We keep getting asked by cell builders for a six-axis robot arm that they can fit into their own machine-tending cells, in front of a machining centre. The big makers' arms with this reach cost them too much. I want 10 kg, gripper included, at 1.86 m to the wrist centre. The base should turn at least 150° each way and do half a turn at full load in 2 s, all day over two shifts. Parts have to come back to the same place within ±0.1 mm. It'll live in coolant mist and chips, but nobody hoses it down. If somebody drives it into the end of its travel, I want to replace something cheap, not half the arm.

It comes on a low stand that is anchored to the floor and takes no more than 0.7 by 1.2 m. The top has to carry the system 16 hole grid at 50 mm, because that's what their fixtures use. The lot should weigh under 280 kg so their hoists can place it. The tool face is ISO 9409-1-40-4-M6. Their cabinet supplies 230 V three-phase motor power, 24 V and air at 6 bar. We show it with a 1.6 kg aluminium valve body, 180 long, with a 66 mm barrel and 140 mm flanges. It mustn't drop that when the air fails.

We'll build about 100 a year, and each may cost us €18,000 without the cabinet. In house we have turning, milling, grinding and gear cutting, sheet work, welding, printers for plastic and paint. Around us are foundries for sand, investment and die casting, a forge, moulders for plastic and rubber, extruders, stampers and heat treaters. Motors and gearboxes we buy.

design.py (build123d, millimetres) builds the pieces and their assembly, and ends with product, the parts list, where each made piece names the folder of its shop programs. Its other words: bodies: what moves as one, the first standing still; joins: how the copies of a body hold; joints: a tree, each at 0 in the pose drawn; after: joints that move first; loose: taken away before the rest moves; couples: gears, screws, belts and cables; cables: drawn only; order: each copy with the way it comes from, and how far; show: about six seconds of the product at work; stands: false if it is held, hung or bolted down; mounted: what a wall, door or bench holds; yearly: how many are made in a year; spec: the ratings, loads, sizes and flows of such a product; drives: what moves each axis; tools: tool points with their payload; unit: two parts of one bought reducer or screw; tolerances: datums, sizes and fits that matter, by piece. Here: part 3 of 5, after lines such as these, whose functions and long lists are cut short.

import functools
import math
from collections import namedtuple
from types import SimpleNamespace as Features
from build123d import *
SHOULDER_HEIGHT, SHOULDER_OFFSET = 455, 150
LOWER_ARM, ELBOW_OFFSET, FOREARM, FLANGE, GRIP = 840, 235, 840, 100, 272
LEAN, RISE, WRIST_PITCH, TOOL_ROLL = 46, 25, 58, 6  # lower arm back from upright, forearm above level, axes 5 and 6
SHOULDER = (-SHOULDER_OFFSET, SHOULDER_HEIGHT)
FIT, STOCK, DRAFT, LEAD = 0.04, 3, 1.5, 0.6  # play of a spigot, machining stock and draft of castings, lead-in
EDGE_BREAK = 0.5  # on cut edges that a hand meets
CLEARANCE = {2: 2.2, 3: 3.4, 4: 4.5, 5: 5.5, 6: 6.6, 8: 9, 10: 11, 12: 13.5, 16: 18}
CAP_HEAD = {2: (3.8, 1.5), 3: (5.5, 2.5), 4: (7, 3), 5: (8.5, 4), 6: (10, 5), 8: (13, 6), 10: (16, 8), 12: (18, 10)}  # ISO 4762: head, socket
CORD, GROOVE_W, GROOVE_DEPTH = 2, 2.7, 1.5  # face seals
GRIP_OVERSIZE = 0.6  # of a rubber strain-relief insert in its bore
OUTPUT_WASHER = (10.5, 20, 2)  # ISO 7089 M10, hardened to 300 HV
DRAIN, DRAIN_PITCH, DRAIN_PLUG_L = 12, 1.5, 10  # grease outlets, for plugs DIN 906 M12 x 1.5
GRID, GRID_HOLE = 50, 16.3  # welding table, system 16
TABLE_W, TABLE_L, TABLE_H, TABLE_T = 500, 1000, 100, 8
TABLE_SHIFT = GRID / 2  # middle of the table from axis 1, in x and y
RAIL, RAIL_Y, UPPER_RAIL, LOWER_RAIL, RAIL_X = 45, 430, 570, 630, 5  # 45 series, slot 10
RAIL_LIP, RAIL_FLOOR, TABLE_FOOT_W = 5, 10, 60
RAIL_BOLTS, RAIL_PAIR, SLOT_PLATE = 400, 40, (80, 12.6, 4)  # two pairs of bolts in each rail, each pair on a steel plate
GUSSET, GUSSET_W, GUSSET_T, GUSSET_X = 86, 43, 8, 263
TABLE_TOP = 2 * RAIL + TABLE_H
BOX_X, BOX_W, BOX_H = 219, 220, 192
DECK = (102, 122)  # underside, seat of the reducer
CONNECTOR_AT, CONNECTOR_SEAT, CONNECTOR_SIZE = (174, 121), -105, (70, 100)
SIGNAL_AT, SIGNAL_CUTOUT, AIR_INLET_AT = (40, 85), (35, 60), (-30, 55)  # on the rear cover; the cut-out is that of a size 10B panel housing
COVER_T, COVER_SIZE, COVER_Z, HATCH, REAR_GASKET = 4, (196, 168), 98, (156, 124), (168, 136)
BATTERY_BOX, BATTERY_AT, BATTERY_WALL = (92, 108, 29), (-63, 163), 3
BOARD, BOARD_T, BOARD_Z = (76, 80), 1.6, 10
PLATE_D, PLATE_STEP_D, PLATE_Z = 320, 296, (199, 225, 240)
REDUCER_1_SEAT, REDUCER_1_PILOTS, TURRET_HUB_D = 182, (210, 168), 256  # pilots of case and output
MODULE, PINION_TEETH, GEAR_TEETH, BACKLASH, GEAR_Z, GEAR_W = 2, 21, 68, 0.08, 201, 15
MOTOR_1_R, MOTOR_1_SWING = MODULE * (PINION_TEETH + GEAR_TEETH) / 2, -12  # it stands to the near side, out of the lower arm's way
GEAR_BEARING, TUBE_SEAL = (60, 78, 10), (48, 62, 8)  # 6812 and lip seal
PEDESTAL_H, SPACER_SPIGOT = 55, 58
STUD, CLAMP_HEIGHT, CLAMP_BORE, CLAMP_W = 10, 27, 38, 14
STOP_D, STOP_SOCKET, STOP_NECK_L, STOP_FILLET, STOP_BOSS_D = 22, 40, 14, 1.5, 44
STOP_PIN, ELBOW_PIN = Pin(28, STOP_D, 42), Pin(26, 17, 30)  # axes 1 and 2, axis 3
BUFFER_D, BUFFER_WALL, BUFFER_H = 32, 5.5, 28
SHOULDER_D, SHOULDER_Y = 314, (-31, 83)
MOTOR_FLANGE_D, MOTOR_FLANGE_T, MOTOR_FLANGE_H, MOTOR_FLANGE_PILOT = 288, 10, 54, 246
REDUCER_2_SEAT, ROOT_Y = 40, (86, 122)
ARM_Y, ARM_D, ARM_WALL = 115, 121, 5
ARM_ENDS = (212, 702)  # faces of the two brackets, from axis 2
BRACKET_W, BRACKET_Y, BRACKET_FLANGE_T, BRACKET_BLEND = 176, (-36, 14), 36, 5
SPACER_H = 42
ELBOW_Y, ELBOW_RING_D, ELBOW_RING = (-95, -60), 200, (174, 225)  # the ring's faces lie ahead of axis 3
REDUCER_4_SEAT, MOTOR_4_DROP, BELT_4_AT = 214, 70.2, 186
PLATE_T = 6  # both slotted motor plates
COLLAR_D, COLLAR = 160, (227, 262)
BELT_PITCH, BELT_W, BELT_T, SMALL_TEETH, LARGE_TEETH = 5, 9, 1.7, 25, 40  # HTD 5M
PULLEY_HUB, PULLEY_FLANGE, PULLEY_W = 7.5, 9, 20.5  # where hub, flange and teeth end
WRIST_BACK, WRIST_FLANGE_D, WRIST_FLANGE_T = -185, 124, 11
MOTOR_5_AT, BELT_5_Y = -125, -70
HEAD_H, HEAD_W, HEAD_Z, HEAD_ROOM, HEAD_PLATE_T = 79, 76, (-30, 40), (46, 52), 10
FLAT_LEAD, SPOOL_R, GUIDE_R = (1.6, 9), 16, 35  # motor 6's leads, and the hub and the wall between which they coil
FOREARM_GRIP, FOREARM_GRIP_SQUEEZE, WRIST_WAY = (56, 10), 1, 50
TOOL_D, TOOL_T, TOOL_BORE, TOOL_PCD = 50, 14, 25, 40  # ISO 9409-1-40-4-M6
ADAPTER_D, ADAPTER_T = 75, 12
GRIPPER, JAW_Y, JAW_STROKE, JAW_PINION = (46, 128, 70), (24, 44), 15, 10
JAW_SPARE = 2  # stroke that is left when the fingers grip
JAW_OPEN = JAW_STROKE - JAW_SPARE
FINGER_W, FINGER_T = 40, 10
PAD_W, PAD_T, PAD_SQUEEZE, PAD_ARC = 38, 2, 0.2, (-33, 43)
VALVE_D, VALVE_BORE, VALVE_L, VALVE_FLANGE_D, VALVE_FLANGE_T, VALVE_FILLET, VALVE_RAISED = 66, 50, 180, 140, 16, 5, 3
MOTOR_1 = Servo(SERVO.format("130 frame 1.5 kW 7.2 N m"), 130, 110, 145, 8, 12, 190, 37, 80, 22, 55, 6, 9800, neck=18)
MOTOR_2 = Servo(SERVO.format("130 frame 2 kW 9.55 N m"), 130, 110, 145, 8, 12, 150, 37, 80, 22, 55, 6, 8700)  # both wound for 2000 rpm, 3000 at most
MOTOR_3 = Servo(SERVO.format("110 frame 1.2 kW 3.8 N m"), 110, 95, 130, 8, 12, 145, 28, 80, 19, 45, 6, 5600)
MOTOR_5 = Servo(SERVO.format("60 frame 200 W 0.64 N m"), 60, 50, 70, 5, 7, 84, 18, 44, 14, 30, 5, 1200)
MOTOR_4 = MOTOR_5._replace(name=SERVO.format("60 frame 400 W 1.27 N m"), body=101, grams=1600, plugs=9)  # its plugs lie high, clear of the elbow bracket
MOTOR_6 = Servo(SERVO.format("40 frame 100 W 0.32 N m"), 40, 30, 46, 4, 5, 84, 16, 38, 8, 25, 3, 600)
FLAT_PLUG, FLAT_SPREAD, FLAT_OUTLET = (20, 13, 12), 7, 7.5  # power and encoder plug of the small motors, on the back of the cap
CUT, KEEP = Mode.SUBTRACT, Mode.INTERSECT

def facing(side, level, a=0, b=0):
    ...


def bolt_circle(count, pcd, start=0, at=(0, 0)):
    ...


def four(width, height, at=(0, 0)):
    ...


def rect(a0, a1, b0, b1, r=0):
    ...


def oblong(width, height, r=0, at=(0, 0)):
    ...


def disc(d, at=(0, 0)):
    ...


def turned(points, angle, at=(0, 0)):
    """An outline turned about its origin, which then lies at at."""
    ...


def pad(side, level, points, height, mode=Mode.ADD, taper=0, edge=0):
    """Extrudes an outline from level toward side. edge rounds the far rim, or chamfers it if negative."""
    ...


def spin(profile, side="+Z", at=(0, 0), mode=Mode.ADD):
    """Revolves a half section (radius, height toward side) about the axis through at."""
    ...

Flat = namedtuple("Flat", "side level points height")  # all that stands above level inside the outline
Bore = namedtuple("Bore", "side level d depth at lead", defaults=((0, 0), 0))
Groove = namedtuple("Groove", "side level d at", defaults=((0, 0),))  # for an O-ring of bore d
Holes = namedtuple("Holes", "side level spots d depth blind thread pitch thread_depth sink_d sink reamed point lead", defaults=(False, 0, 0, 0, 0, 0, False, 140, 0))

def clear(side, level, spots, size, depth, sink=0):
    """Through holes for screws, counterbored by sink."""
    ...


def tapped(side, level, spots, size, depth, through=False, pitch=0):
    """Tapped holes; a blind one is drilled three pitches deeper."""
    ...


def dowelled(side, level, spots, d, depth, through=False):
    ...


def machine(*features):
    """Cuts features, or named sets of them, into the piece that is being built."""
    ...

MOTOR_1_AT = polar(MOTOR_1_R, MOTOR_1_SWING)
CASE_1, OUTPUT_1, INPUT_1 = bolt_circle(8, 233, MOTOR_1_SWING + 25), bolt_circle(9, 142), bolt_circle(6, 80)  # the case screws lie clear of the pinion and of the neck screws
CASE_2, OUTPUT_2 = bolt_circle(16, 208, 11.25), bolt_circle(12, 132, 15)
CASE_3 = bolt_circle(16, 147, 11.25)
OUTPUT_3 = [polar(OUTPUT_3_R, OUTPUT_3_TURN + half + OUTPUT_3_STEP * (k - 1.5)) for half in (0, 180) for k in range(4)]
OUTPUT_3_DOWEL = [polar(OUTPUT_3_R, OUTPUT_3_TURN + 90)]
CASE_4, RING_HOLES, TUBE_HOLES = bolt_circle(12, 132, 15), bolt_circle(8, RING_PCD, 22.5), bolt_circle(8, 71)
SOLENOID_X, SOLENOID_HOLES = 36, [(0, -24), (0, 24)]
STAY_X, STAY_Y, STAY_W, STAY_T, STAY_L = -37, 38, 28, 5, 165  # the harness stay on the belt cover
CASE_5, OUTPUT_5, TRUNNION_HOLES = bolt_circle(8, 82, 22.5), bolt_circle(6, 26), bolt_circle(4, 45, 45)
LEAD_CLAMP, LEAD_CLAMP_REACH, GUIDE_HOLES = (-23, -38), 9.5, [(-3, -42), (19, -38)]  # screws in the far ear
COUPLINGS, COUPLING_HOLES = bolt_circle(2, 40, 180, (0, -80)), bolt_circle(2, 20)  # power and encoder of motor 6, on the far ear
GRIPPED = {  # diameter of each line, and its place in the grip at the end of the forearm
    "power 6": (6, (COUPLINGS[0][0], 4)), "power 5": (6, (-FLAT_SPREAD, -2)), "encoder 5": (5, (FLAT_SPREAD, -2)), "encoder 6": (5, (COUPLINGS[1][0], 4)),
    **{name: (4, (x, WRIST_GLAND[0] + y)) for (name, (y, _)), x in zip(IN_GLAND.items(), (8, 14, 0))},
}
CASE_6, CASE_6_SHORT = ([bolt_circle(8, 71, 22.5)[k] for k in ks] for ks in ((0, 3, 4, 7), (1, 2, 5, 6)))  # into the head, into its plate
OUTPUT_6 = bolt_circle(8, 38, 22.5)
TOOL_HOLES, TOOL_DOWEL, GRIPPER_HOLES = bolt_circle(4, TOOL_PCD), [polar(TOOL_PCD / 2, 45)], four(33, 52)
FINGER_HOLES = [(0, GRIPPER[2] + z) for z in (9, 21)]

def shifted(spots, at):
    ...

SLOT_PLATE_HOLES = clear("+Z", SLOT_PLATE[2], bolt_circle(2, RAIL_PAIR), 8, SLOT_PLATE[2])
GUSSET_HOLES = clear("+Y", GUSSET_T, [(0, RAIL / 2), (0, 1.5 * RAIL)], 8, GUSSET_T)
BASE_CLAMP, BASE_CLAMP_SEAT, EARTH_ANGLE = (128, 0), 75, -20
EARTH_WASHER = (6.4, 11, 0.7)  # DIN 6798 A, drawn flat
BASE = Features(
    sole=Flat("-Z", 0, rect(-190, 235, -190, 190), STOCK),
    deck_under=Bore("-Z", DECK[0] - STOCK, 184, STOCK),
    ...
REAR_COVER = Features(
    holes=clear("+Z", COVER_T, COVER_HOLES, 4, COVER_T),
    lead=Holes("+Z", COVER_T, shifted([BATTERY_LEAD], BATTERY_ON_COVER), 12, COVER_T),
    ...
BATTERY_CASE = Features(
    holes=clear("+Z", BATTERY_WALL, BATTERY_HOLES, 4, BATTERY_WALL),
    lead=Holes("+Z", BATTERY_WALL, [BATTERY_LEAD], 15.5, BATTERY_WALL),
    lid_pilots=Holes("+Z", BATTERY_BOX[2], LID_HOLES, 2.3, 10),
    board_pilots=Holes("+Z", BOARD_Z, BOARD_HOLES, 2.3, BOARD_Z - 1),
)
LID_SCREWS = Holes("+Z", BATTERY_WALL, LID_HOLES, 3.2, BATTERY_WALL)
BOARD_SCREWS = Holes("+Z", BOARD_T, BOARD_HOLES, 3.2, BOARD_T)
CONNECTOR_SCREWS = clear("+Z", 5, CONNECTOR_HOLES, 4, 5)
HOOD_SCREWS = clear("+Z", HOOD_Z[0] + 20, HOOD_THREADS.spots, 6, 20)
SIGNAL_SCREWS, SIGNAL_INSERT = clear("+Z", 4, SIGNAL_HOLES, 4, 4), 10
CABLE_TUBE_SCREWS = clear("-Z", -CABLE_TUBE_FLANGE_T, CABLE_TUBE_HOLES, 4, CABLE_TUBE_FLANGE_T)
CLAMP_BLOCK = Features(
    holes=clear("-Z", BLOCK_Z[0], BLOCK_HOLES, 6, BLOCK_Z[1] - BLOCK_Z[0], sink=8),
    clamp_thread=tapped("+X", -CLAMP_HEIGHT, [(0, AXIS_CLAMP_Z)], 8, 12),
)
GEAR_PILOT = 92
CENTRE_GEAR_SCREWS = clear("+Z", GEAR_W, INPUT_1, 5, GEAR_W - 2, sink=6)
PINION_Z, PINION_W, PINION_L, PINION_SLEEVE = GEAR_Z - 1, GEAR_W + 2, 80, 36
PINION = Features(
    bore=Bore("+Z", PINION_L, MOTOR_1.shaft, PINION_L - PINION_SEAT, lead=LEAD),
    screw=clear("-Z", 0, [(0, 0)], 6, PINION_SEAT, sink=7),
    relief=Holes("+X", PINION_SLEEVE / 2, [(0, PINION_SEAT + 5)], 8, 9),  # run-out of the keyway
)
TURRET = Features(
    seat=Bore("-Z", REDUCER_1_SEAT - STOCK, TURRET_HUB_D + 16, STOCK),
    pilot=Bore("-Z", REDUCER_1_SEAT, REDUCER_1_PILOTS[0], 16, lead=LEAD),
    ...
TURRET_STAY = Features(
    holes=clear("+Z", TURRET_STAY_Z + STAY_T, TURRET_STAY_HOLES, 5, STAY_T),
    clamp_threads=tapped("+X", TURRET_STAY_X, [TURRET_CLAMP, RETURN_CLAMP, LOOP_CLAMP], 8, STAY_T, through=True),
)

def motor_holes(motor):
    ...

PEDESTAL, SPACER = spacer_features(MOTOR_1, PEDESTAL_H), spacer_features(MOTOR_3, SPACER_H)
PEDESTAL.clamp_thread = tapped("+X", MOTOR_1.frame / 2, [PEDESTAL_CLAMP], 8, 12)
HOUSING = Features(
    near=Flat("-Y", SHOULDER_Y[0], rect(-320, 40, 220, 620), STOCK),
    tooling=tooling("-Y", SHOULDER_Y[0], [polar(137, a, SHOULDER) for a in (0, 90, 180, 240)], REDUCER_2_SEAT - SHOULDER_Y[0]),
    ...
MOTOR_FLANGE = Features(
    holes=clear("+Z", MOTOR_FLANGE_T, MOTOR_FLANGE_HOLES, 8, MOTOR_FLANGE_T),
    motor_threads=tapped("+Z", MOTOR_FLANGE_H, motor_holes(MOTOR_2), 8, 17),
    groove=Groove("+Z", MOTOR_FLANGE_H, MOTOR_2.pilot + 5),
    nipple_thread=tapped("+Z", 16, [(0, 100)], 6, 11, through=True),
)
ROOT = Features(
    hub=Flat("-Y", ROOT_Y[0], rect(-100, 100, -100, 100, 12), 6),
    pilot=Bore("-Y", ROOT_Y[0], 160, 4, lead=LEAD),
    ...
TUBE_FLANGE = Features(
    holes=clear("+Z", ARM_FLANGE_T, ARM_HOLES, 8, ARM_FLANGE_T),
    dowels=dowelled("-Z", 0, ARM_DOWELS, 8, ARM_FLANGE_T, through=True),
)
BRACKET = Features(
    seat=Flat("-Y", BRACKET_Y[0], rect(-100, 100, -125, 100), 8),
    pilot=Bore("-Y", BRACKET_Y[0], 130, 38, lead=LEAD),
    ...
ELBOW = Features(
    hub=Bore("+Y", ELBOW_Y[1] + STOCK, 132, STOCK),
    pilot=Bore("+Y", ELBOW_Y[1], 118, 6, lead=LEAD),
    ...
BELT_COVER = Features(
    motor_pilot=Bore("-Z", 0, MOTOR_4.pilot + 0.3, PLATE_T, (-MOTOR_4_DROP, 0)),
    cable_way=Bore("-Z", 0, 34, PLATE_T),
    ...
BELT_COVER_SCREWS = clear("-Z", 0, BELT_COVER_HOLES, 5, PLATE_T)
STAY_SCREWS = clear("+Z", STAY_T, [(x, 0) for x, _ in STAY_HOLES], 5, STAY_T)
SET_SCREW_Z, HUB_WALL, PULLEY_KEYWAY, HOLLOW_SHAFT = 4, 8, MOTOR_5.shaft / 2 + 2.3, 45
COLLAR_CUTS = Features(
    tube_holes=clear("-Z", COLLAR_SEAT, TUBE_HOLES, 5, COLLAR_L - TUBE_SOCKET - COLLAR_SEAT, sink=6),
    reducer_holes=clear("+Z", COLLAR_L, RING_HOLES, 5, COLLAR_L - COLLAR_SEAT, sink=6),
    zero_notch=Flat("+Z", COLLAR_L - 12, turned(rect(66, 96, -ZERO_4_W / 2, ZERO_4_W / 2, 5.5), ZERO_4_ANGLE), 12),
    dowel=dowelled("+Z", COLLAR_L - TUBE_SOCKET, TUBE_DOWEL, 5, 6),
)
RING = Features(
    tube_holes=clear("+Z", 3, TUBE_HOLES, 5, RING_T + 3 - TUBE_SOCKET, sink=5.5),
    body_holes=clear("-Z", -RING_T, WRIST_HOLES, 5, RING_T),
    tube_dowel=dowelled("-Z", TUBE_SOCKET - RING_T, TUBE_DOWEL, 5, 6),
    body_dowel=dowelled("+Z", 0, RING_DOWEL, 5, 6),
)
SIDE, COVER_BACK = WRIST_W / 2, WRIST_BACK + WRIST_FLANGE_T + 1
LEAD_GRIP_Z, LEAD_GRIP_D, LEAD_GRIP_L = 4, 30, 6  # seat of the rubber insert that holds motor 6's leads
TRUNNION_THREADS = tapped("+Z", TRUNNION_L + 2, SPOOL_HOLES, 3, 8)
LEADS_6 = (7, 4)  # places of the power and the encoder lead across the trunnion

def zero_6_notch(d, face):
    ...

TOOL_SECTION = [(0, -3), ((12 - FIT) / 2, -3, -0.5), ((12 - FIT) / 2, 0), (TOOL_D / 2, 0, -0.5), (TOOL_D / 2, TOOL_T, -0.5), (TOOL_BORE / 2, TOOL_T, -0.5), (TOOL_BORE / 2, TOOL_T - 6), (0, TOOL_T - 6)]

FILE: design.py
TOOL = Features(
    threads=tapped("+Z", TOOL_T, TOOL_HOLES, 6, TOOL_T, through=True),
    dowel=dowelled("+Z", TOOL_T, TOOL_DOWEL, 6, 6),
    holes=clear("+Z", TOOL_T, OUTPUT_6, 3, TOOL_T, sink=4),
    groove=Groove("-Z", 0, 18),
    zero_notch=zero_6_notch(TOOL_D, TOOL_T),
)


def make_tool_flange():
    with BuildPart() as part:
        spin(TOOL_SECTION)
        machine(TOOL)
    return part.part


# ================================================================ gripper and workpiece
ADAPTER_SECTION = [(0, -4), ((TOOL_BORE - FIT) / 2, -4, -LEAD), ((TOOL_BORE - FIT) / 2, 0), (ADAPTER_D / 2, 0, -1), (ADAPTER_D / 2, ADAPTER_T, -1), (10, ADAPTER_T, -0.4), (10, ADAPTER_T - 3), (0, ADAPTER_T - 3)]
ADAPTER = Features(
    holes=clear("+Z", ADAPTER_T, TOOL_HOLES, 6, ADAPTER_T, sink=6.5),
    dowel=Holes("+Z", ADAPTER_T, TOOL_DOWEL, 6, ADAPTER_T, reamed=True),
    threads=tapped("+Z", ADAPTER_T, GRIPPER_HOLES, 5, ADAPTER_T, through=True),
)


def make_gripper_adapter():
    with BuildPart() as part:
        spin(ADAPTER_SECTION)
        machine(ADAPTER)
    return part.part


GRIPPER_SCREWS = clear("+Z", GRIPPER[2], GRIPPER_HOLES, 5, GRIPPER[2], sink=50)
GRIPPER_PORTS, SENSOR_PORT = [(-10, 12), (10, 12)], (0, 10)
JAW_THREADS = tapped("+Y", JAW_Y[1], FINGER_HOLES, 5, 14)


def make_gripper_body():
    thick, wide, high = GRIPPER
    with BuildPart() as part:
        pad("+X", -thick / 2, [(-wide / 2 + 14, 0, -4), (wide / 2 - 14, 0, -4), (wide / 2 - 14, 18), (wide / 2, 18, -3), (wide / 2, high, -3),
                               (-wide / 2, high, -3), (-wide / 2, 18, -3), (-wide / 2 + 14, 18)], thick)
        pad("+Y", -wide / 2 - 3, disc(28, (0, 38)), wide + 6)
        pad("-Z", 0, disc(20 - FIT), 2.5)
        for way in (-1, 1):
            ends = sorted((way * (JAW_Y[0] - JAW_SPARE), way * (JAW_Y[1] + JAW_OPEN)))
            pad("+Z", high - 14, rect(-10, 10, *ends), 8, CUT)
            pad("+Z", high - 14, rect(-6, 6, *ends), 14, CUT)
        pad("+Z", high - 14, rect(-10, 10, -JAW_Y[0], JAW_Y[0]), 8, CUT)
        pad("+Z", high - 20, disc(4), 17, CUT)
        for at in GRIPPER_PORTS:
            pad("+X", thick / 2, disc(9, at), 8)
        pad("-Y", 14 - wide / 2, disc(9, SENSOR_PORT), 8)
        machine(GRIPPER_SCREWS)
    return part.part


def make_gripper_jaw():
    high = GRIPPER[2]
    with BuildPart() as part:
        pad("+Z", high - 13.96, rect(-9.96, 9.96, *JAW_Y), 7.92)
        pad("+Z", high - 8, rect(-5.96, 5.96, *JAW_Y), 9)
        pad("+Z", high - 13, rect(JAW_PINION / 2 + 0.1, 9.9, -JAW_OPEN - 4, JAW_Y[0]), 6)  # rack
        pad("+Z", high + 0.5, rect(-11, 11, *JAW_Y), 26.5)
        machine(JAW_THREADS)
    return part.part


def make_gripper_pinion():  # between the racks of the two jaws
    high = GRIPPER[2]
    with BuildPart() as part:
        pad("+Z", high - 20 + FIT, disc(4 - FIT), 17 - 2 * FIT)
        pad("+Z", high - 13, disc(JAW_PINION), 6)
    return part.part


FINGER_AT = GRIP - FLANGE - ADAPTER_T  # the workpiece's axis, from the gripper's foot
CLAW_R = VALVE_D / 2 + PAD_T - PAD_SQUEEZE
FINGER_SCREWS = clear("+Y", JAW_Y[1] + FINGER_T, FINGER_HOLES, 5, FINGER_T, sink=5)


def finger_outline():
    """In y and z: a straight root, and a claw that lies round the barrel."""
    r, at, root, y = VALVE_D / 2, (0, FINGER_AT), GRIPPER[2] + 2, JAW_Y[1]
    with BuildSketch() as sketch:
        with BuildLine():
            inner = CenterArc(at, CLAW_R, -35, 80)
            outer = CenterArc(at, r + FINGER_T, 10, 35)
            Line(inner @ 1, outer @ 1)
            TangentArc((y, root + 28), inner @ 0, tangent=(0, 1))
            Polyline((y, root + 28), (y, root), (y + FINGER_T, root), (y + FINGER_T, root + 30), outer @ 0)
        make_face()
    return sketch.sketch


def make_finger():
    with BuildPart() as part:
        extrude(Plane.YZ * finger_outline(), FINGER_W / 2, both=True)
        machine(FINGER_SCREWS)
    return part.part


def make_finger_pad():  # oil-proof rubber, glued into the claw
    with BuildPart() as part:
        with BuildSketch(Plane.YZ):
            with BuildLine():
                inner = CenterArc((0, FINGER_AT), CLAW_R - PAD_T, PAD_ARC[0], PAD_ARC[1] - PAD_ARC[0])
                outer = CenterArc((0, FINGER_AT), CLAW_R, PAD_ARC[0], PAD_ARC[1] - PAD_ARC[0])
                Line(inner @ 0, outer @ 0)
                Line(inner @ 1, outer @ 1)
            make_face()
        extrude(amount=PAD_W / 2, both=True)
    return part.part


WAIST, VALVE_FACE = VALVE_L / 2 - VALVE_FLANGE_T, VALVE_L / 2 - VALVE_RAISED
VALVE_END = [(VALVE_BORE / 2, VALVE_L / 2, -EDGE_BREAK), (44, VALVE_L / 2), (46, VALVE_FACE), (VALVE_FLANGE_D / 2, VALVE_FACE, -1)]
VALVE_SECTION = VALVE_END + [(p[0], -p[1], *p[2:]) for p in VALVE_END[::-1]]
VALVE_BOLTS = [Holes(side, level, bolt_circle(4, 110, 45), 14, VALVE_FACE - WAIST, lead=EDGE_BREAK) for side, level in (("+Z", VALVE_FACE), ("-Z", -VALVE_FACE))]


def make_workpiece():
    """The sample valve body that the robot handles; flanges to EN 1092-1, DN 50 PN 6."""
    flank = [(VALVE_D / 2, WAIST, VALVE_FILLET), (VALVE_FLANGE_D / 2 - EDGE_BREAK, WAIST), (VALVE_FLANGE_D / 2, WAIST + EDGE_BREAK)]
    with BuildPart() as part:
        spin(VALVE_SECTION)
        spin(flank + [(p[0], -p[1], *p[2:]) for p in flank[::-1]], mode=CUT)
        machine(*VALVE_BOLTS)
    return part.part


# ================================================================ servo motors: flange face at z = 0, shaft toward +z, sockets on +x
SOCKET_H = 5.5
FLAT_PLUG_SCREWS = clear("-Z", -FLAT_PLUG[2], [(-7.5, -4.3), (7.5, 4.3)], 2, FLAT_PLUG[2])


def motor_screws(motor):
    return clear("-Z", -motor.flange, motor_holes(motor), motor.screw, motor.flange)


def stator_face(motor):
    return -motor.flange - motor.neck


def brake_face(motor):
    return -round(0.7 * motor.body)


def motor_sockets(motor):
    """Thread, root along x and place along z of the power and the encoder socket of a large motor."""
    return [(23, motor.frame / 2 + 8, 20 - motor.body), (16, motor.cap_w / 2 + 6, -motor.body - motor.cap / 2)]


def cap_face(motor):
    return 1 - motor.body - motor.cap


def flat_sockets(motor):
    return [(motor.plugs, -FLAT_SPREAD), (motor.plugs, FLAT_SPREAD)]


def flat_plug_threads(motor):
    return tapped("-Z", cap_face(motor), [hole for at in flat_sockets(motor) for hole in shifted(FLAT_PLUG_SCREWS.spots, at)], 2, 5)


def flat_socket(at=(0, 0), play=0):
    """One corner is cut off, as its key."""
    first, *others = four(10 + play, 8 + play, at)
    return [(*first, -2), *others]


def add_socket(thread, root, z, start):
    if root > start:
        pad("+X", start, oblong(thread + 8, thread + 8, 3, (0, z)), root - start)
    pad("+X", root, disc(thread, (0, z)), SOCKET_H)


def screw_ways(motor, top, bottom):
    """Hollows the corners of a motor for its screws and their driver."""
    relief = CAP_HEAD[motor.screw][0] + 2
    for at in bolt_circle(4, motor.pcd + relief * math.sqrt(2), 45):
        pad("+Z", bottom, oblong(2 * relief, 2 * relief, relief / 2, at), top - bottom, CUT)


def motor_section(motor, top, bottom):
    """A length of the square case."""
    pad("+Z", bottom, oblong(motor.frame, motor.frame, -motor.frame / 10), top - bottom)
    screw_ways(motor, top, bottom)


def make_motor_shield(motor):
    with BuildPart() as part:
        pad("-Z", 0, oblong(motor.frame, motor.frame, motor.frame / 12), motor.flange)
        pad("+Z", 0, disc(motor.pilot - FIT), 5 if motor.frame > 100 else 2.5, edge=-0.5)
        if motor.neck:
            motor_section(motor, -motor.flange, stator_face(motor))
            machine(Bore("+Z", -motor.flange, motor.frame / 2 + 1, motor.neck))
        machine(motor_screws(motor), Bore("-Z", -motor.flange, motor.shaft + FIT, motor.flange + 5))
    return part.part


def make_motor_stator(motor):
    with BuildPart() as part:
        motor_section(motor, stator_face(motor), brake_face(motor))
        if motor.frame > 100:
            half, length = motor.frame / 2, stator_face(motor) - brake_face(motor)
            for angle in (0, 90, 180, 270):  # a flute sets off a rib along each edge
                for way in (-1, 1):
                    pad("+Z", brake_face(motor), turned(oblong(4, 5, at=(half, way * 0.5 * half)), angle), length, CUT)
            pad("-Y", -half, oblong(28, 42, 2, (0, stator_face(motor) - length / 2)), 0.6)  # rating plate
        machine(Bore("+Z", -motor.flange, motor.frame / 2 + 1, motor.body))
    return part.part


def make_motor_brake(motor):
    with BuildPart() as part:
        motor_section(motor, brake_face(motor), -motor.body)
        if motor.frame > 100:
            add_socket(*motor_sockets(motor)[0], motor.frame / 2)
        machine(Bore("+Z", brake_face(motor), motor.shaft + FIT, motor.body), Bore("-Z", -motor.body, motor.frame / 2 + 1, 9))
    return part.part


def make_motor_encoder(motor):
    size = motor.cap_w
    with BuildPart() as part:
        pad("-Z", -motor.body, oblong(size, size, -size / (4 if motor.frame > 100 else 8)), motor.cap - 1, edge=-size / 20)
        if motor.frame > 100:
            pad("-Z", -motor.body, disc(size / 2), motor.cap)
            add_socket(*motor_sockets(motor)[1], size / 2)
        else:
            for at in flat_sockets(motor):
                pad("-Z", cap_face(motor), flat_socket(at), 3)
            screw_ways(motor, -motor.body, cap_face(motor))
            machine(flat_plug_threads(motor))
        machine(Bore("+Z", -motor.body, 0.7 * size, 0.45 * motor.cap))
    return part.part


def shaft_thread(motor):
    return tapped("+Z", motor.reach, [(0, 0)], 6 if motor.shaft > 15 else 3, 18 if motor.shaft > 15 else 9)


def key_top(motor):
    return motor.shaft / 2 + 0.4 * motor.key


def make_motor_rotor(motor):
    """Shaft with its key, magnets and brake disc."""
    r, magnets, back = (motor.shaft - 0.02) / 2, motor.frame / 4, -motor.body
    with BuildPart() as part:
        spin([(0, back - 6), (r, back - 6), (r, back + 4), (magnets, back + 4), (magnets, back + 8.8), (r, back + 8.8), (r, brake_face(motor) + 0.2), (magnets, brake_face(motor) + 0.2),
              (magnets, -motor.flange - 0.2), (r, -motor.flange - 0.2), (r, motor.reach, -0.5), (0, motor.reach)])
        pad("+X", 0, rect(0.01 - motor.key / 2, motor.key / 2 - 0.01, motor.reach * (0.2 if motor in (MOTOR_4, MOTOR_5) else 0.4), motor.reach - (10 if motor.shaft > 15 else 2), motor.key / 2 - 0.01), key_top(motor))
        machine(shaft_thread(motor))
    return part.part


PLUG_SIZES = {23: (30, 44, 48), 16: (21, 30, 32)}  # thread: barrel, height, reach of the angled outlet


def make_plug(thread):
    """A screwed round plug, standing on z = 0; its outlet points along +x."""
    barrel, height, outlet = PLUG_SIZES[thread]
    with BuildPart() as part:
        pad("+Z", 0, disc(barrel), height, edge=barrel / 6)
        pad("+Z", 0, bolt_circle(12, barrel + 3), 8)
        pad("+X", 0, disc(0.7 * barrel, (0, height - 0.6 * barrel)), outlet, edge=-2)
        machine(Bore("-Z", 0, thread, SOCKET_H + 0.5))
    return part.part


def make_flat_plug():
    """A low keyed plug that hangs under z = 0; its lead leaves along +x."""
    with BuildPart() as part:
        pad("-Z", 0, oblong(*FLAT_PLUG[:2], 1.5), FLAT_PLUG[2])
        pad("-Z", 0, flat_socket(play=0.2), 3.2, CUT)
        machine(FLAT_PLUG_SCREWS)
    return part.part


# ================================================================ reducers: the case's seat at z = 0, output toward +z
Reducer = namedtuple("Reducer", "name case output input case_holes output_threads grams")
REDUCER_1 = Reducer(
    "hollow cycloidal reducer 100C, 36.75:1, 980 N m, 2450 N m of tilt",
    [(91, -12), (105 - FIT / 2, -12, -1), (105 - FIT / 2, 0), (125, 0), (125, 24), (105, 24), (105, 46, -1), (91, 46), (91, 34), (97, 34), (97, 0), (91, 0)],
    [(32.05, -12), (90.95, -12), (90.95, 0.05), (96.9, 0.05), (96.9, 33.95), (90.95, 33.95), (90.95, 48), (84 - FIT / 2, 48), (84 - FIT / 2, 60, -0.5), (26, 60), (26, 42.1), (32.05, 42.1)],
    [(25, -21), ((GEAR_PILOT - FIT) / 2, -21), ((GEAR_PILOT - FIT) / 2, -12.1), (32, -12.1), (32, 42), (25, 42)],
    clear("+Z", 24, [(x, -y) for x, y in CASE_1], 10, 24), tapped("+Z", 60, OUTPUT_1, 12, 23), (7500, 11200, 800))
REDUCER_2 = Reducer(
    "cycloidal reducer 80E, 121:1, 784 N m",
    [(80.05, -26), (91 - FIT / 2, -26, -1), (91 - FIT / 2, 0), (111, 0), (111, 20), (95, 20), (95, 38, -1), (80.05, 38), (80.05, 22), (84, 22), (84, -10), (80.05, -10)],
    [(13, -24), (80, -24), (80, -9.95), (83.9, -9.95), (83.9, 21.95), (80 - FIT / 2, 21.95), (80 - FIT / 2, 50, -0.5), (13, 50)],
    [(11, -110), (18, -110), (18, -62), (10, -58), (10, -38), (12, -38), (12, -24), (3.3, -24), (3.3, -70), (11, -70)],
    clear("+Z", 20, CASE_2, 8, 20), tapped("+Z", 50, OUTPUT_2, 10, 18), (4400, 8300, 400))
REDUCER_3 = Reducer(
    "cycloidal reducer 42N, 105:1, 412 N m",
    [(57, -28), (65 - FIT / 2, -28, -1), (65 - FIT / 2, 0), (79.5, 0), (79.5, 16), (66, 16), (66, 20), (57, 20), (57, 10), (60, 10), (60, -16), (57, -16)],
    [(11, -27), (56.95, -27), (56.95, -15.95), (59.9, -15.95), (59.9, 9.95), (56.95, 9.95), (56.95, 21), (59 - FIT / 2, 21), (59 - FIT / 2, 30, -0.5), (11, 30)],
    [(9.5, -80), (16, -80), (16, -42), (10, -40), (10, -27), (3.3, -27), (3.3, -47), (9.5, -47)],
    clear("+Z", 16, CASE_3, 6, 16), tapped("+Z", 30, OUTPUT_3, 10, 15), (2100, 4000, 200))
REDUCER_4 = Reducer(
    "hollow strain wave reducer size 32, 50:1, with crossed roller bearing",
    [(22.55, -8), (50, -8), (50, 0), (71 - FIT / 2, 0, -0.5), (71 - FIT / 2, 15), (55.05, 15), (55.05, 12), (58, 9), (55.05, 6), (55.05, 2), (41, 2), (41, 24), (40.2, 24), (40.2, -2), (22.55, -2)],
    [(41.1, 2.1), (55 - FIT / 2, 2.1), (55 - FIT / 2, 6.1), (57.9, 9), (55 - FIT / 2, 11.9), (55 - FIT / 2, 30, -0.5), (22.55, 30), (22.55, 25), (41.1, 25)],
    [(18, -31), (22.49, -31), (22.49, -1.9), (26, -1.9), (26, 12), (40, 12), (40, 23), (26, 23), (26, 24.9), (22.49, 24.9), (22.49, 29), (18, 29)],
    clear("+Z", 15, CASE_4, 5, 15), tapped("+Z", 30, RING_HOLES, 5, 11), (1300, 1100, 700))
REDUCER_5 = Reducer(
    "strain wave reducer size 20, 80:1, with input shaft and crossed roller bearing",
    [(7.03, -12), (30, -12), (30, -8), (45, -8), (45, 0), (33 - FIT / 2, 0), (33 - FIT / 2, 14, -0.5), (26.05, 14), (26.05, 13), (29, 10), (26.05, 7), (26.05, -7), (7.03, -7)],
    [(0, 6), (25.2, 6), (25.2, -6), (26, -6), (26, 7.1), (28.9, 10), (26, 12.9), (26, 15), (22 - FIT / 2, 15), (22 - FIT / 2, 22, -0.4), (0, 22)],
    [(0, -35), (6.99, -35, -0.5), (6.99, -6.9), (10, -6.9), (10, -5), (25, -5), (25, 4), (5, 4), (5, 5.9), (0, 5.9)],
    clear("-Z", -8, CASE_5, 4, 8), tapped("+Z", 22, OUTPUT_5, 5, 9), (480, 260, 160))
REDUCER_6 = Reducer(
    "strain wave reducer size 17, 50:1, with crossed roller bearing",
    [(12, -3), (19 - FIT / 2, -3, -0.4), (19 - FIT / 2, 0), (39.5, 0), (39.5, 12), (31.5, 12), (31.5, 34, -1), (24.05, 34), (24.05, 31), (27, 28), (24.05, 25), (24.05, 20), (22.2, 20), (22.2, 1), (12, 1)],
    [(6, 22), (21.2, 22), (21.2, 2), (22, 2), (22, 21), (24, 21), (24, 25.1), (26.9, 28), (24, 30.9), (24, 36), (6, 36)],
    [(4, 1.1), (14, 1.1), (14, 3), (21, 3), (21, 11), (8, 11), (8, 16), (1.7, 16), (1.7, 13), (4, 13)],
    clear("+Z", 12, CASE_6 + CASE_6_SHORT, 4, 12), tapped("+Z", 36, OUTPUT_6, 3, 8), (280, 130, 50))
GEAR_THREADS = tapped("-Z", -21, INPUT_1, 5, 8.9, through=True)
GREASE_WAYS_1 = Holes("+Z", 60, bolt_circle(3, 78, 20), 8, 72)  # through the carrier, at its crankshafts; reducers 2 and 3 are open through the middle
REDUCER_3_DOWEL = dowelled("+Z", 30, OUTPUT_3_DOWEL, 10, 9)


def make_reducer_case(reducer):
    with BuildPart() as part:
        spin(reducer.case)
        machine(reducer.case_holes)
    return part.part


def make_reducer_output(reducer, *cuts, spur=0, cranks=0, turn=0):
    """spur: the diameter of the crankshaft wheels that the input gear drives."""
    with BuildPart() as part:
        spin(reducer.output)
        bore, back = reducer.output[0]
        for at in bolt_circle(cranks, spur + 2 * bore - 1.6, turn):
            spin([(0, back - 8), (spur / 2, back - 8), (spur / 2, back - 1), (8, back - 1), (8, back + 1), (0, back + 1)], at=at)
        machine(reducer.output_threads, *cuts)
    return part.part


def make_reducer_input(reducer, motor=None):
    """The input gear or wave generator; with a motor, it is keyed for that motor's shaft."""
    with BuildPart() as part:
        spin(reducer.input)
        if motor:
            pad("+Z", reducer.input[0][1], rect(0, key_top(motor) + 0.3, -motor.key / 2, motor.key / 2), reducer.input[-1][1] - reducer.input[0][1], CUT)
        if reducer is REDUCER_1:
            machine(GEAR_THREADS)
        if reducer is REDUCER_4:
            machine(*[Flat(side, sign * (HOLLOW_SHAFT / 2 - 0.5), rect(-8, 8, -17, -9), 1) for side, sign in (("+X", 1), ("-Y", -1))])
        if reducer is REDUCER_5:
            pad("+X", 0, rect(-2.49, 2.49, -34, -13, 2.49), key_top(MOTOR_5))
    return part.part


# ================================================================ end stops
# A pin holds its drive's peak torque. In a crash at full speed, reach and load it bends before any casting yields, and is then renewed:
#   axis 1: lever 30, 19 to 29 kN, 470 J in 19 mm; the root bracket yields at 37 kN
#   axis 2: lever 14, 36 to 52 kN, 400 J in 11.5 mm with its buffer; the iron socket yields at 60 kN
#   axis 3: lever 14, 16 to 24 kN, 115 J in 7 mm; the aluminium socket yields at 31 kN
def stop_screw(pin):
    """It only keeps the pin in, and its head lies below the place that bends."""
    return clear("+Z", pin.height, [(0, 0)], 4, pin.height + STOP_SOCKET, sink=pin.height + 13)


def stop_section(pin):
    foot, head, neck = (pin.foot - FIT) / 2, STOP_D / 2, pin.neck / 2
    shank = [(neck, 0, STOP_FILLET)] + [(neck, STOP_NECK_L, STOP_FILLET), (head, STOP_NECK_L)] * (neck < head)
    return [(0, -STOP_SOCKET), (foot, -STOP_SOCKET, -1), (foot, 0, -0.3), *shank, (head, pin.height, -1.5), (0, pin.height)]


def make_stop_pin(pin=STOP_PIN):
    with BuildPart() as part:
        spin(stop_section(pin))
        machine(stop_screw(pin))
    return part.part


def make_elbow_stop_pin():
    return make_stop_pin(ELBOW_PIN)


def make_stop_buffer():  # stretched over its pin
    with BuildPart() as part:
        spin(rect(BUFFER_D / 2 - BUFFER_WALL, BUFFER_D / 2, 0, BUFFER_H))
    return part.part


# ================================================================ small bought parts
def make_bearing_ring(size, outer):
    """One ring of a sealed ball bearing; the balls go with the inner one."""
    bore, outside, width = size
    middle, ball = (bore + outside) / 4, (outside - bore) / 8
    with BuildPart() as part:
        spin(rect(middle + ball / 2, outside / 2, 0, width, -0.3) if outer else rect(bore / 2, middle - ball / 2, 0, width, -0.3))
        with Locations((0, 0, width / 2)):
            Torus(middle, ball + 0.03 * outer, mode=CUT if outer else Mode.ADD)
    return part.part


def make_tube_seal():
    bore, outside, width = TUBE_SEAL
    with BuildPart() as part:
        spin([(outside / 2, 0), (outside / 2, width), (bore / 2 + 1, width), ((bore - FIT) / 2 - 0.2, 2), (bore / 2 + 2, 1), (bore / 2 + 2.5, width - 2), (outside / 2 - 2, width - 2), (outside / 2 - 2, 0)])
    return part.part


def make_o_ring(bore):
    with BuildPart() as part:
        Torus((bore + CORD) / 2, CORD / 2)
    return part.part


def make_harness_clamp():  # its strap opens, and is drawn tight on the bundle; drawn as a closed ring
    """A cushioned ring on an M8 stud; the harness runs along y."""
    with BuildPart() as part:
        spin([(0, -STUD), (4, -STUD, -0.6), (4, 0), (6.5, 0), (6.5, 6), (0, 6)])
        spin(rect(CLAMP_BORE / 2, CLAMP_BORE / 2 + 3.5, -CLAMP_W / 2, CLAMP_W / 2, 1), "+Y", (0, CLAMP_HEIGHT))
    return part.part


CLIP_T, LEAD_Y = 2, 10.5  # foot of the clip, and the middle of the flat leads above the ear


def make_lead_clamp():
    """A clip for two flat leads on edge, with its screw hole at the origin; the leads run along y."""
    thick, wide = FLAT_LEAD
    with BuildPart() as part:
        pad("+Z", 0, rect(-LEAD_CLAMP_REACH, 4, -4, 4), CLIP_T)
        pad("+Y", -4, rect(-LEAD_CLAMP_REACH - 3, 3 - LEAD_CLAMP_REACH, 0, LEAD_Y + wide / 2 + 1.4, 1), 8)
        pad("+Y", -4, oblong(2 * thick, wide, at=(-LEAD_CLAMP_REACH, LEAD_Y)), 8, CUT)
        machine(Bore("+Z", CLIP_T, CLEARANCE[3], CLIP_T))
    return part.part


def make_lead_grip():  # slit to take the leads, and squeezed on them by the trunnion's bore; slits left off
    with BuildPart() as part:
        pad("+Z", 0, disc(LEAD_GRIP_D + GRIP_OVERSIZE), LEAD_GRIP_L)
        for x in LEADS_6:
            pad("+Z", 0, oblong(*FLAT_LEAD, at=(x, 0)), LEAD_GRIP_L, CUT)
    return part.part


def make_forearm_grip():  # takes the twist of axis 4 off all seven lines ahead of their plugs; its slits are left off
    with BuildPart() as part:
        pad("+Z", 0, disc(FOREARM_GRIP[0] + GRIP_OVERSIZE), FOREARM_GRIP[1])
        for d, at in GRIPPED.values():
            pad("+Z", 0, disc(d, at), FOREARM_GRIP[1], CUT)
    return part.part


COUPLING, COUPLING_PLUG_L, COUPLING_NOSE_L = (12, 18, 10), 10, 8
COUPLING_SCREWS = clear("+Z", CLIP_T, COUPLING_HOLES, 3, CLIP_T)


def coupling_nose(play=0):
    """One corner is cut off, as its key."""
    first, *others = four(9 + play, 7 + play, (0, COUPLING[2] / 2))
    return [(*first, -2), *others]


def make_coupling_socket():  # on the end of the harness, which comes from +y
    with BuildPart() as part:
        pad("+Z", 0, oblong(*COUPLING[:2], 1), COUPLING[2])
        pad("+Z", 0, oblong(27, 7, 3), CLIP_T)
        pad("+Y", -COUPLING[1] / 2, coupling_nose(0.2), COUPLING_NOSE_L + 0.2, CUT)
        machine(COUPLING_SCREWS)
    return part.part


def make_coupling_plug():  # its latch is left off
    with BuildPart() as part:
        pad("-Y", -COUPLING[1] / 2, oblong(COUPLING[0] - 1, COUPLING[2] - 1, 1, (0, COUPLING[2] / 2)), COUPLING_PLUG_L)
        pad("+Y", -COUPLING[1] / 2, coupling_nose(), COUPLING_NOSE_L, edge=-0.5)
    return part.part


def make_window_plug():
    r = BELT_COVER.window.d / 2
    with BuildPart() as part:
        spin([(0, -2), (r + 2.5, -2, 1), (r + 2.5, 0), (r, 0), (r, PLATE_T), (r + 1, PLATE_T), (r - 1, PLATE_T + 2), (0, PLATE_T + 2)])
    return part.part


def make_battery_grommet():
    r = REAR_COVER.lead.d / 2
    with BuildPart() as part:
        spin([(1.5, -2), (r - 1, -2), (r + 1, 0), (r, 0), (r, COVER_T), (r + 1.5, COVER_T), (r + 1.5, COVER_T + 2, 1), (1.5, COVER_T + 2)])
    return part.part


def make_grease_plug():  # its taper is left off
    with BuildPart() as part:
        pad("-Z", 0, disc(DRAIN), DRAIN_PLUG_L, edge=-LEAD)
        pad("-Z", 0, bolt_circle(6, 7), 5, CUT)
    return part.part


def make_earth_lug():  # DIN 46234 6-6
    with BuildPart() as part:
        pad("+Z", 0, rect(-5.5, 16, -5.5, 5.5, 5.5), 1)
        pad("+X", 10, disc(5.6, (0, 3)), 6)
        machine(Bore("+Z", 1, 6.5, 1))
    return part.part


def make_grease_nipple():
    with BuildPart() as part:
        spin([(0, -5.5), (3, -5.5, -0.5), (3, 3), (2.2, 5), (2.2, 6.5), (3.25, 8), (2, 10.5), (0, 10.5)])
        pad("+Z", 0, bolt_circle(6, 8), 3)
    return part.part


def make_grommet():  # it grips each line in a hole of its own; drawn with one hole
    with BuildPart() as part:
        spin([(11, -2, 1), (20, -2), (20, 0), (17, 0), (17, PLATE_T), (18, PLATE_T), (17, PLATE_T + 2), (11, PLATE_T + 2, 1)])
    return part.part


def make_wrist_gland():
    with BuildPart() as part:
        spin([(0, -8), (8, -8, -0.6), (8, 4), (9, 4), (9, 12, 3), (0, 12)])
        pad("+Z", 0, bolt_circle(6, 22), 4)
        machine(Bore("+Z", 12, 11, 20))
    return part.part


SOLENOID_SIZE = (18, 70, 25.5)
SOLENOID_SCREWS = clear("-Z", -SOLENOID_SIZE[2], SOLENOID_HOLES, 3, SOLENOID_SIZE[2])
SOLENOID_PORTS, SOLENOID_PLUG = [(0, -12), (0, 0), (0, 12)], (0, 31)


def make_solenoid_valve():
    with BuildPart() as part:
        pad("-Z", 0, oblong(*SOLENOID_SIZE[:2], 2), SOLENOID_SIZE[2])
        for at in SOLENOID_PORTS:
            pad("-Z", -SOLENOID_SIZE[2], disc(10, at), 8)
        pad("-Z", -SOLENOID_SIZE[2], disc(7, SOLENOID_PLUG), 8)
        machine(SOLENOID_SCREWS)
    return part.part


def make_dowel(d, length):
    with BuildPart() as part:
        spin([(0, 0), (d / 2, 0, -0.6), (d / 2, length, -0.6), (0, length)])
    return part.part


def make_nut(size, flats, height):
    with BuildPart() as part:
        pad("+Z", 0, bolt_circle(6, flats / math.cos(math.pi / 6)), height)
        machine(Bore("+Z", height, size, height))
    return part.part


def make_washer(bore, outside, thickness):
    with BuildPart() as part:
        spin(rect(bore / 2, outside / 2, 0, thickness))
    return part.part


@functools.cache
def make_screw(standard, size, length):
    shank = [(0, -length), (size / 2, -length, -min(0.12 * size, 0.6)), (size / 2, 0)]
    with BuildPart() as part:
        if standard == "ISO4017":
            spin(shank + [(0, 0)])
            pad("+Z", 0, bolt_circle(6, 1.5 * size / math.cos(math.pi / 6)), 0.625 * size)
        elif standard == "ISO4026":
            spin(shank + [(0, 0)])
            pad("-Z", 0, bolt_circle(6, 0.58 * size), 0.58 * size, CUT)
        elif standard == "ISO4762":
            head, socket = CAP_HEAD[size]
            spin(shank + [(head / 2, 0), (head / 2, size, -0.08 * size), (0, size)])
            pad("-Z", size, bolt_circle(6, socket / math.cos(math.pi / 6)), 0.55 * size, CUT)
        else:
            height = 0.55 * size if standard == "ISO7380" else 2.4
            spin(shank + [(0.95 * size, 0), (0.95 * size, height, 0.8 * height), (0, height)])
            pad("-Z", height, bolt_circle(6, 0.7 * size), 0.6 * height, CUT)
    return part.part


# ================================================================ where the links stand
def at(frame, side, level, a=0, b=0, turn=0):
    return frame * facing(side, level, a, b).location * Rot(0, 0, turn)


def mouths(frame, holes):
    """Where the heads of the screws bear."""
    return [at(frame, holes.side, holes.level, *s) * Pos(0, 0, -holes.sink) for s in holes.spots]


FLOOR = Location()
ON_TABLE = Pos(TABLE_SHIFT, TABLE_SHIFT, TABLE_TOP - TABLE_H / 2)
ON_BASE = Pos(0, 0, TABLE_TOP)
ON_ARM = ON_BASE * Pos(-SHOULDER_OFFSET, 0, SHOULDER_HEIGHT) * Rot(0, LEAN, 0)
ON_BRACKET = ON_ARM * Pos(0, 0, LOWER_ARM)
ON_ELBOW = ON_BRACKET * Rot(0, RISE - LEAN, 0)
ON_FOREARM = ON_ELBOW * Pos(0, 0, ELBOW_OFFSET) * Rot(0, -90, 0)  # z along the forearm, x up
ON_WRIST = ON_FOREARM * Pos(0, 0, FOREARM)
ON_HEAD = ON_WRIST * Rot(0, -WRIST_PITCH, 0)
ON_TOOL = ON_HEAD * Rot(0, 0, TOOL_ROLL)

AT_LOWER_RAILS = [Pos(RAIL_X, y, RAIL / 2) for y in (-RAIL_Y, RAIL_Y)]
AT_SLOT_PLATES = [at(place, "-Z", -RAIL_FLOOR, TABLE_SHIFT - RAIL_X + x) for place in AT_LOWER_RAILS for x in (-RAIL_BOLTS / 2, RAIL_BOLTS / 2)]
AT_GUSSETS = [Pos(RAIL_X + x, way * (RAIL_Y - RAIL / 2), 0) * Rot(0, 0, 90 + 90 * way) for way in (-1, 1) for x in (-GUSSET_X, GUSSET_X)]
AT_GUSSET_SCREWS = [place for gusset in AT_GUSSETS for place in mouths(gusset, GUSSET_HOLES)]
AT_EYES = [at(ON_BASE, "+Z", 0, i * GRID, j * GRID, -45) for i, j in ((2, 9), (-3, 4), (4, -3))] + [at(ON_TABLE, "-Y", -TABLE_L / 2, -GRID / 2, -GRID / 2, -25)]

AT_FOOT_BOLTS = mouths(ON_BASE, BASE.foot_holes)
AT_REAR_COVER = at(ON_BASE, "+X", BOX_X, 0, COVER_Z)
AT_BATTERY = at(ON_BASE, "+X", BOX_X + COVER_T, *BATTERY_AT)
AT_BOARD, AT_LID = AT_BATTERY * Pos(0, 0, BOARD_Z), AT_BATTERY * Pos(0, 0, BATTERY_BOX[2])
AT_CONNECTOR = at(ON_BASE, "-Y", CONNECTOR_SEAT, *CONNECTOR_AT)
AT_SIGNAL, AT_AIR_INLET = (at(ON_BASE, "+X", BOX_X + COVER_T, *place) for place in (SIGNAL_AT, AIR_INLET_AT))
AT_CABLE_TUBE, AT_CENTRE_GEAR = at(ON_BASE, "+Z", DECK[0]), at(ON_BASE, "+Z", GEAR_Z, turn=MOTOR_1_SWING)
AT_REDUCER_1, AT_PINION = at(ON_BASE, "-Z", REDUCER_1_SEAT), at(ON_BASE, "+Z", PINION_Z, *MOTOR_1_AT, MOTOR_1_SWING)
AT_PEDESTAL = at(ON_BASE, "+Z", PLATE_Z[2], *MOTOR_1_AT)
AT_MOTOR_1 = at(ON_BASE, "-Z", PLATE_Z[2] + PEDESTAL_H, *MOTOR_1_AT, 90)
AT_REDUCER_2, AT_MOTOR_FLANGE = at(ON_BASE, "+Y", REDUCER_2_SEAT, *SHOULDER), at(ON_BASE, "-Y", SHOULDER_Y[0], *SHOULDER)
AT_MOTOR_2 = at(ON_BASE, "+Y", SHOULDER_Y[0] - MOTOR_FLANGE_H, *SHOULDER)
AT_TUBE_FLANGES = [at(ON_ARM, side, end, 0, ARM_Y) for side, end in zip(("+Z", "-Z"), ARM_ENDS)]
AT_REDUCER_3, AT_SPACER = at(ON_BRACKET, "-Y", BRACKET_Y[0]), at(ON_BRACKET, "+Y", BRACKET_Y[1])
AT_MOTOR_3 = at(ON_BRACKET, "-Y", BRACKET_Y[1] + SPACER_H)
AT_REDUCER_4, AT_BELT_COVER = at(ON_FOREARM, "+Z", REDUCER_4_SEAT), at(ON_FOREARM, "+Z", ELBOW_RING[0] - PLATE_T)
AT_MOTOR_4, AT_SOLENOID = at(AT_BELT_COVER, "+Z", 0, -MOTOR_4_DROP), at(AT_BELT_COVER, "+Z", 0, SOLENOID_X)
AT_STAY = at(AT_BELT_COVER, "-Z", 0, 0, STAY_Y)
AT_COLLAR, AT_RING = at(ON_FOREARM, "+Z", COLLAR[0]), at(ON_WRIST, "+Z", WRIST_BACK)
AT_MOTOR_PLATE = at(ON_WRIST, "-Y", -SIDE, 0, MOTOR_5_AT)
AT_MOTOR_5, AT_REDUCER_5 = AT_MOTOR_PLATE * Rot(0, 0, -90), at(ON_WRIST, "+Y", -SIDE)
BELT_EDGE = PULLEY_FLANGE + 1  # the flanges of a pair of pulleys lie on opposite sides of their belt
AT_LARGE_PULLEY = at(ON_FOREARM, "-Z", BELT_4_AT + BELT_W + BELT_EDGE)
AT_SMALL_PULLEYS = [at(ON_FOREARM, "+Z", BELT_4_AT - BELT_EDGE, -MOTOR_4_DROP), at(ON_WRIST, "-Y", BELT_5_Y + BELT_EDGE, 0, MOTOR_5_AT), at(ON_WRIST, "+Y", BELT_5_Y - BELT_W - BELT_EDGE)]
AT_SIDE_COVER, AT_TRUNNION = ON_WRIST * Pos(0, SIDE, 0), at(ON_HEAD, "+Y", HEAD_W / 2)
AT_LEAD_CLAMP = at(ON_WRIST, "+Y", SIDE, *LEAD_CLAMP)
AT_COUPLINGS, AT_SPOOL = [at(ON_WRIST, "+Y", SIDE, *place) for place in COUPLINGS], at(AT_TRUNNION, "+Z", TRUNNION_THREADS.level)
AT_HEAD_CAP, AT_HEAD_PLATE = at(ON_HEAD, "+Z", HEAD_Z[0]), at(ON_HEAD, "+Z", HEAD_Z[1])
AT_MOTOR_6, AT_REDUCER_6 = at(AT_HEAD_PLATE, "+Z", -2, turn=90), at(AT_HEAD_PLATE, "+Z", HEAD_PLATE_T)
AT_TOOL_FLANGE, AT_ADAPTER, AT_GRIPPER = (at(ON_TOOL, "+Z", z) for z in (FLANGE - TOOL_T, FLANGE, FLANGE + ADAPTER_T))
AT_JAWS = [AT_GRIPPER, AT_GRIPPER * Rot(0, 0, 180)]
# Grease is pumped in on the motor side of each cycloidal reducer and leaves on its output side, whose plug is taken out meanwhile.
AT_NIPPLES = mouths(ON_BASE, TURRET.nipple_thread) + mouths(AT_MOTOR_FLANGE, MOTOR_FLANGE.nipple_thread) + mouths(ON_BRACKET, BRACKET.nipple_thread)
AT_OUTLETS = mouths(ON_BASE, BASE.outlet) + mouths(ON_ARM, ROOT.outlet) + mouths(ON_ELBOW, ELBOW.outlet)
SOCKETS = ((ON_BASE, BASE.stop), (ON_BASE, HOUSING.stops.socket_0), (ON_BASE, HOUSING.stops.socket_1), (ON_ELBOW, ELBOW.stop))
AT_STOPS = [at(frame, socket.bore.side, socket.bore.level, *socket.bore.at) for frame, socket in SOCKETS]
AT_BUFFERS = [at(frame, socket.seat.side, socket.seat.level - STOCK, *socket.seat.at) for frame, socket in SOCKETS]
AT_WASHERS_2, AT_WASHERS_3 = mouths(ON_ARM, ROOT.reducer_holes), mouths(ON_ELBOW, ELBOW.reducer_holes)
AT_EARTH = mouths(ON_BASE, BASE.earth_thread)[0] * Rot(0, 0, -EARTH_ANGLE)
ON_EARTH_LUG = AT_EARTH * Pos(0, 0, 1)
MOTORS = {1: (MOTOR_1, AT_MOTOR_1), 2: (MOTOR_2, AT_MOTOR_2), 3: (MOTOR_3, AT_MOTOR_3), 4: (MOTOR_4, AT_MOTOR_4), 5: (MOTOR_5, AT_MOTOR_5), 6: (MOTOR_6, AT_MOTOR_6)}
REDUCERS = dict(enumerate((REDUCER_1, REDUCER_2, REDUCER_3, REDUCER_4, REDUCER_5, REDUCER_6), 1))


def at_socket(axis, socket, turn=0):
    motor, place = MOTORS[axis]
    _, root, z = motor_sockets(motor)[socket]
    return at(place, "+X", root, 0, z, turn)


AT_POWER_PLUGS = [at_socket(axis, 0, 90) for axis in (1, 2, 3)]
AT_ENCODER_PLUGS = [at_socket(axis, 1, turn) for axis, turn in ((1, 180), (2, 0), (3, 180))]
AT_FLAT_POWER_PLUGS, AT_FLAT_ENCODER_PLUGS = ([place * Pos(*flat_sockets(motor)[k], cap_face(motor)) for motor, place in map(MOTORS.get, (4, 5, 6))] for k in (0, 1))


def in_groove(frame, groove):
    return at(frame, groove.side, groove.level, *groove.at) * Pos(0, 0, CORD / 2 - GROOVE_DEPTH) * make_o_ring(groove.d)


# Cap screws are class 12.9. Screws, studs and set screws in metal go in with medium threadlocker, all but the earth screw.
# Head plate, trunnion and the case of reducer 5 are bedded in flange sealant, the floor of the battery box in neutral silicone.
# The backs of both connectors in the base are potted once the harness is tested.
# The output screws of axes 2 and 3 are tightened to 33 kN, 150 MPa under their washers; the rail bolts to 12 kN.
# name: body, standard, size, length, places
CAP, BUTTON, SET = "ISO4762", "ISO7380", "ISO4026"
SCREWS = {
    "Rail bolt": ("base", CAP, 8, 90, [p for plate in AT_SLOT_PLATES for p in mouths(plate, SLOT_PLATE_HOLES)]),
    "Gusset screw": ("base", CAP, 8, 20, AT_GUSSET_SCREWS),
    "Foot bolt": ("base", "ISO4017", 16, 50, [p * Pos(0, 0, 3) for p in AT_FOOT_BOLTS]),
    "Rear cover screw": ("base", BUTTON, 4, 12, mouths(AT_REAR_COVER, REAR_COVER.holes)),
    "Battery box screw": ("base", BUTTON, 4, 8, mouths(AT_BATTERY, BATTERY_CASE.holes)),
    "Board screw": ("base", "TAPPING", 2.9, 9.5, mouths(AT_BOARD, BOARD_SCREWS)),
    "Lid screw": ("base", "TAPPING", 2.9, 9.5, mouths(AT_LID, LID_SCREWS)),
    "Connector screw": ("base", CAP, 4, 12, mouths(AT_CONNECTOR, CONNECTOR_SCREWS)),
    "Hood screw": ("base", CAP, 6, 30, mouths(AT_CONNECTOR, HOOD_SCREWS)),
    "Signal screw": ("base", CAP, 4, 10, mouths(AT_SIGNAL, SIGNAL_SCREWS)),
    "Stop 1 screw": ("base", CAP, 4, 35, mouths(AT_STOPS[0], stop_screw(STOP_PIN))),
    "Stop 2 screw": ("turret", CAP, 4, 35, mouths(AT_STOPS[1], stop_screw(STOP_PIN)) + mouths(AT_STOPS[2], stop_screw(STOP_PIN))),
    "Stop 3 screw": ("elbow", CAP, 4, 35, mouths(AT_STOPS[3], stop_screw(ELBOW_PIN))),
    "Cable tube screw": ("base", CAP, 4, 12, mouths(AT_CABLE_TUBE, CABLE_TUBE_SCREWS)),
    "Clamp block screw": ("base", CAP, 6, 45, mouths(ON_BASE, CLAMP_BLOCK.holes)),
    "Earth screw": ("base", CAP, 6, 10, [ON_EARTH_LUG * Pos(0, 0, EARTH_WASHER[2])]),
    "Output 1 screw": ("base", CAP, 12, 40, mouths(ON_BASE, BASE.reducer_holes)),
    "Centre gear screw": ("centre gear", CAP, 5, 14, mouths(AT_CENTRE_GEAR, CENTRE_GEAR_SCREWS)),
    "Case 1 screw": ("turret", CAP, 10, 40, mouths(AT_REDUCER_1, REDUCER_1.case_holes)),
    "Neck screw": ("turret", CAP, 10, 30, mouths(ON_BASE, TURRET.outer_neck_holes) + mouths(ON_BASE, TURRET.inner_neck_holes)),
    "Turret stay screw": ("turret", CAP, 5, 14, mouths(ON_BASE, TURRET_STAY.holes)),
    "Pedestal screw": ("turret", CAP, 6, 30, mouths(AT_PEDESTAL, PEDESTAL.holes)),
    "Motor 1 screw": ("turret", CAP, 8, 25, mouths(AT_MOTOR_1, motor_screws(MOTOR_1))),
    "Pinion screw": ("rotor 1", CAP, 6, 45, mouths(AT_PINION, PINION.screw)),
    "Case 2 screw": ("turret", CAP, 8, 35, mouths(AT_REDUCER_2, REDUCER_2.case_holes)),
    "Motor flange screw": ("turret", CAP, 8, 25, mouths(AT_MOTOR_FLANGE, MOTOR_FLANGE.holes)),
    "Motor 2 screw": ("turret", CAP, 8, 25, mouths(AT_MOTOR_2, motor_screws(MOTOR_2))),
    "Input 2 screw": ("rotor 2", CAP, 6, 60, [at(AT_REDUCER_2, "+Z", -24)]),
    "Output 2 screw": ("lower arm", CAP, 10, 35, [p * Pos(0, 0, OUTPUT_WASHER[2]) for p in AT_WASHERS_2]),
    "Lower flange screw": ("lower arm", CAP, 8, 30, mouths(AT_TUBE_FLANGES[0], TUBE_FLANGE.holes)),
    "Upper flange screw": ("lower arm", CAP, 8, 30, mouths(AT_TUBE_FLANGES[1], TUBE_FLANGE.holes)),
    "Case 3 screw": ("lower arm", CAP, 6, 30, mouths(AT_REDUCER_3, REDUCER_3.case_holes)),
    "Spacer screw": ("lower arm", CAP, 6, 30, mouths(AT_SPACER, SPACER.holes)),
    "Motor 3 screw": ("lower arm", CAP, 8, 25, mouths(AT_MOTOR_3, motor_screws(MOTOR_3))),
    "Input 3 screw": ("rotor 3", CAP, 6, 35, [at(AT_REDUCER_3, "+Z", -27)]),
    "Output 3 screw": ("elbow", CAP, 10, 30, [p * Pos(0, 0, OUTPUT_WASHER[2]) for p in AT_WASHERS_3]),
    "Case 4 screw": ("elbow", CAP, 5, 25, mouths(AT_REDUCER_4, REDUCER_4.case_holes)),
    "Belt cover screw": ("elbow", CAP, 5, 16, mouths(AT_BELT_COVER, BELT_COVER_SCREWS)),
    "Motor 4 screw": ("elbow", CAP, 5, 12, mouths(AT_MOTOR_4, motor_screws(MOTOR_4))),
    "Valve screw": ("elbow", CAP, 3, 30, mouths(AT_SOLENOID, SOLENOID_SCREWS)),
    "Stay screw": ("elbow", CAP, 5, 10, mouths(AT_STAY, STAY_SCREWS)),
    **{f"Plug {axis} screw": (body, CAP, 2, 16, mouths(power, FLAT_PLUG_SCREWS) + mouths(encoder, FLAT_PLUG_SCREWS))
       for axis, body, power, encoder in zip((4, 5, 6), ("elbow", "forearm", "head"), AT_FLAT_POWER_PLUGS, AT_FLAT_ENCODER_PLUGS)},
    "Rotor 4 set screw": ("rotor 4", SET, 4, 6, [at(AT_SMALL_PULLEYS[0], "+X", key_top(MOTOR_4) + 6, 0, SET_SCREW_Z)]),
    "Input 4 set screw": ("input 4", SET, 4, 6, [at(AT_LARGE_PULLEY, side, HOLLOW_SHAFT / 2 - 0.5 + 6, 0, SET_SCREW_Z) for side in ("+X", "+Y")]),
    "Output 4 screw": ("forearm", CAP, 5, 20, mouths(AT_COLLAR, COLLAR_CUTS.reducer_holes)),
    "Collar screw": ("forearm", CAP, 5, 20, mouths(AT_COLLAR, COLLAR_CUTS.tube_holes)),
    "Ring screw": ("forearm", CAP, 5, 16, mouths(AT_RING, RING.tube_holes)),
    "Wrist screw": ("forearm", CAP, 5, 20, mouths(AT_RING, RING.body_holes)),
    "Case 5 screw": ("forearm", CAP, 4, 16, mouths(AT_REDUCER_5, REDUCER_5.case_holes)),
    "Motor 5 screw": ("forearm", CAP, 5, 12, mouths(AT_MOTOR_5, motor_screws(MOTOR_5))),
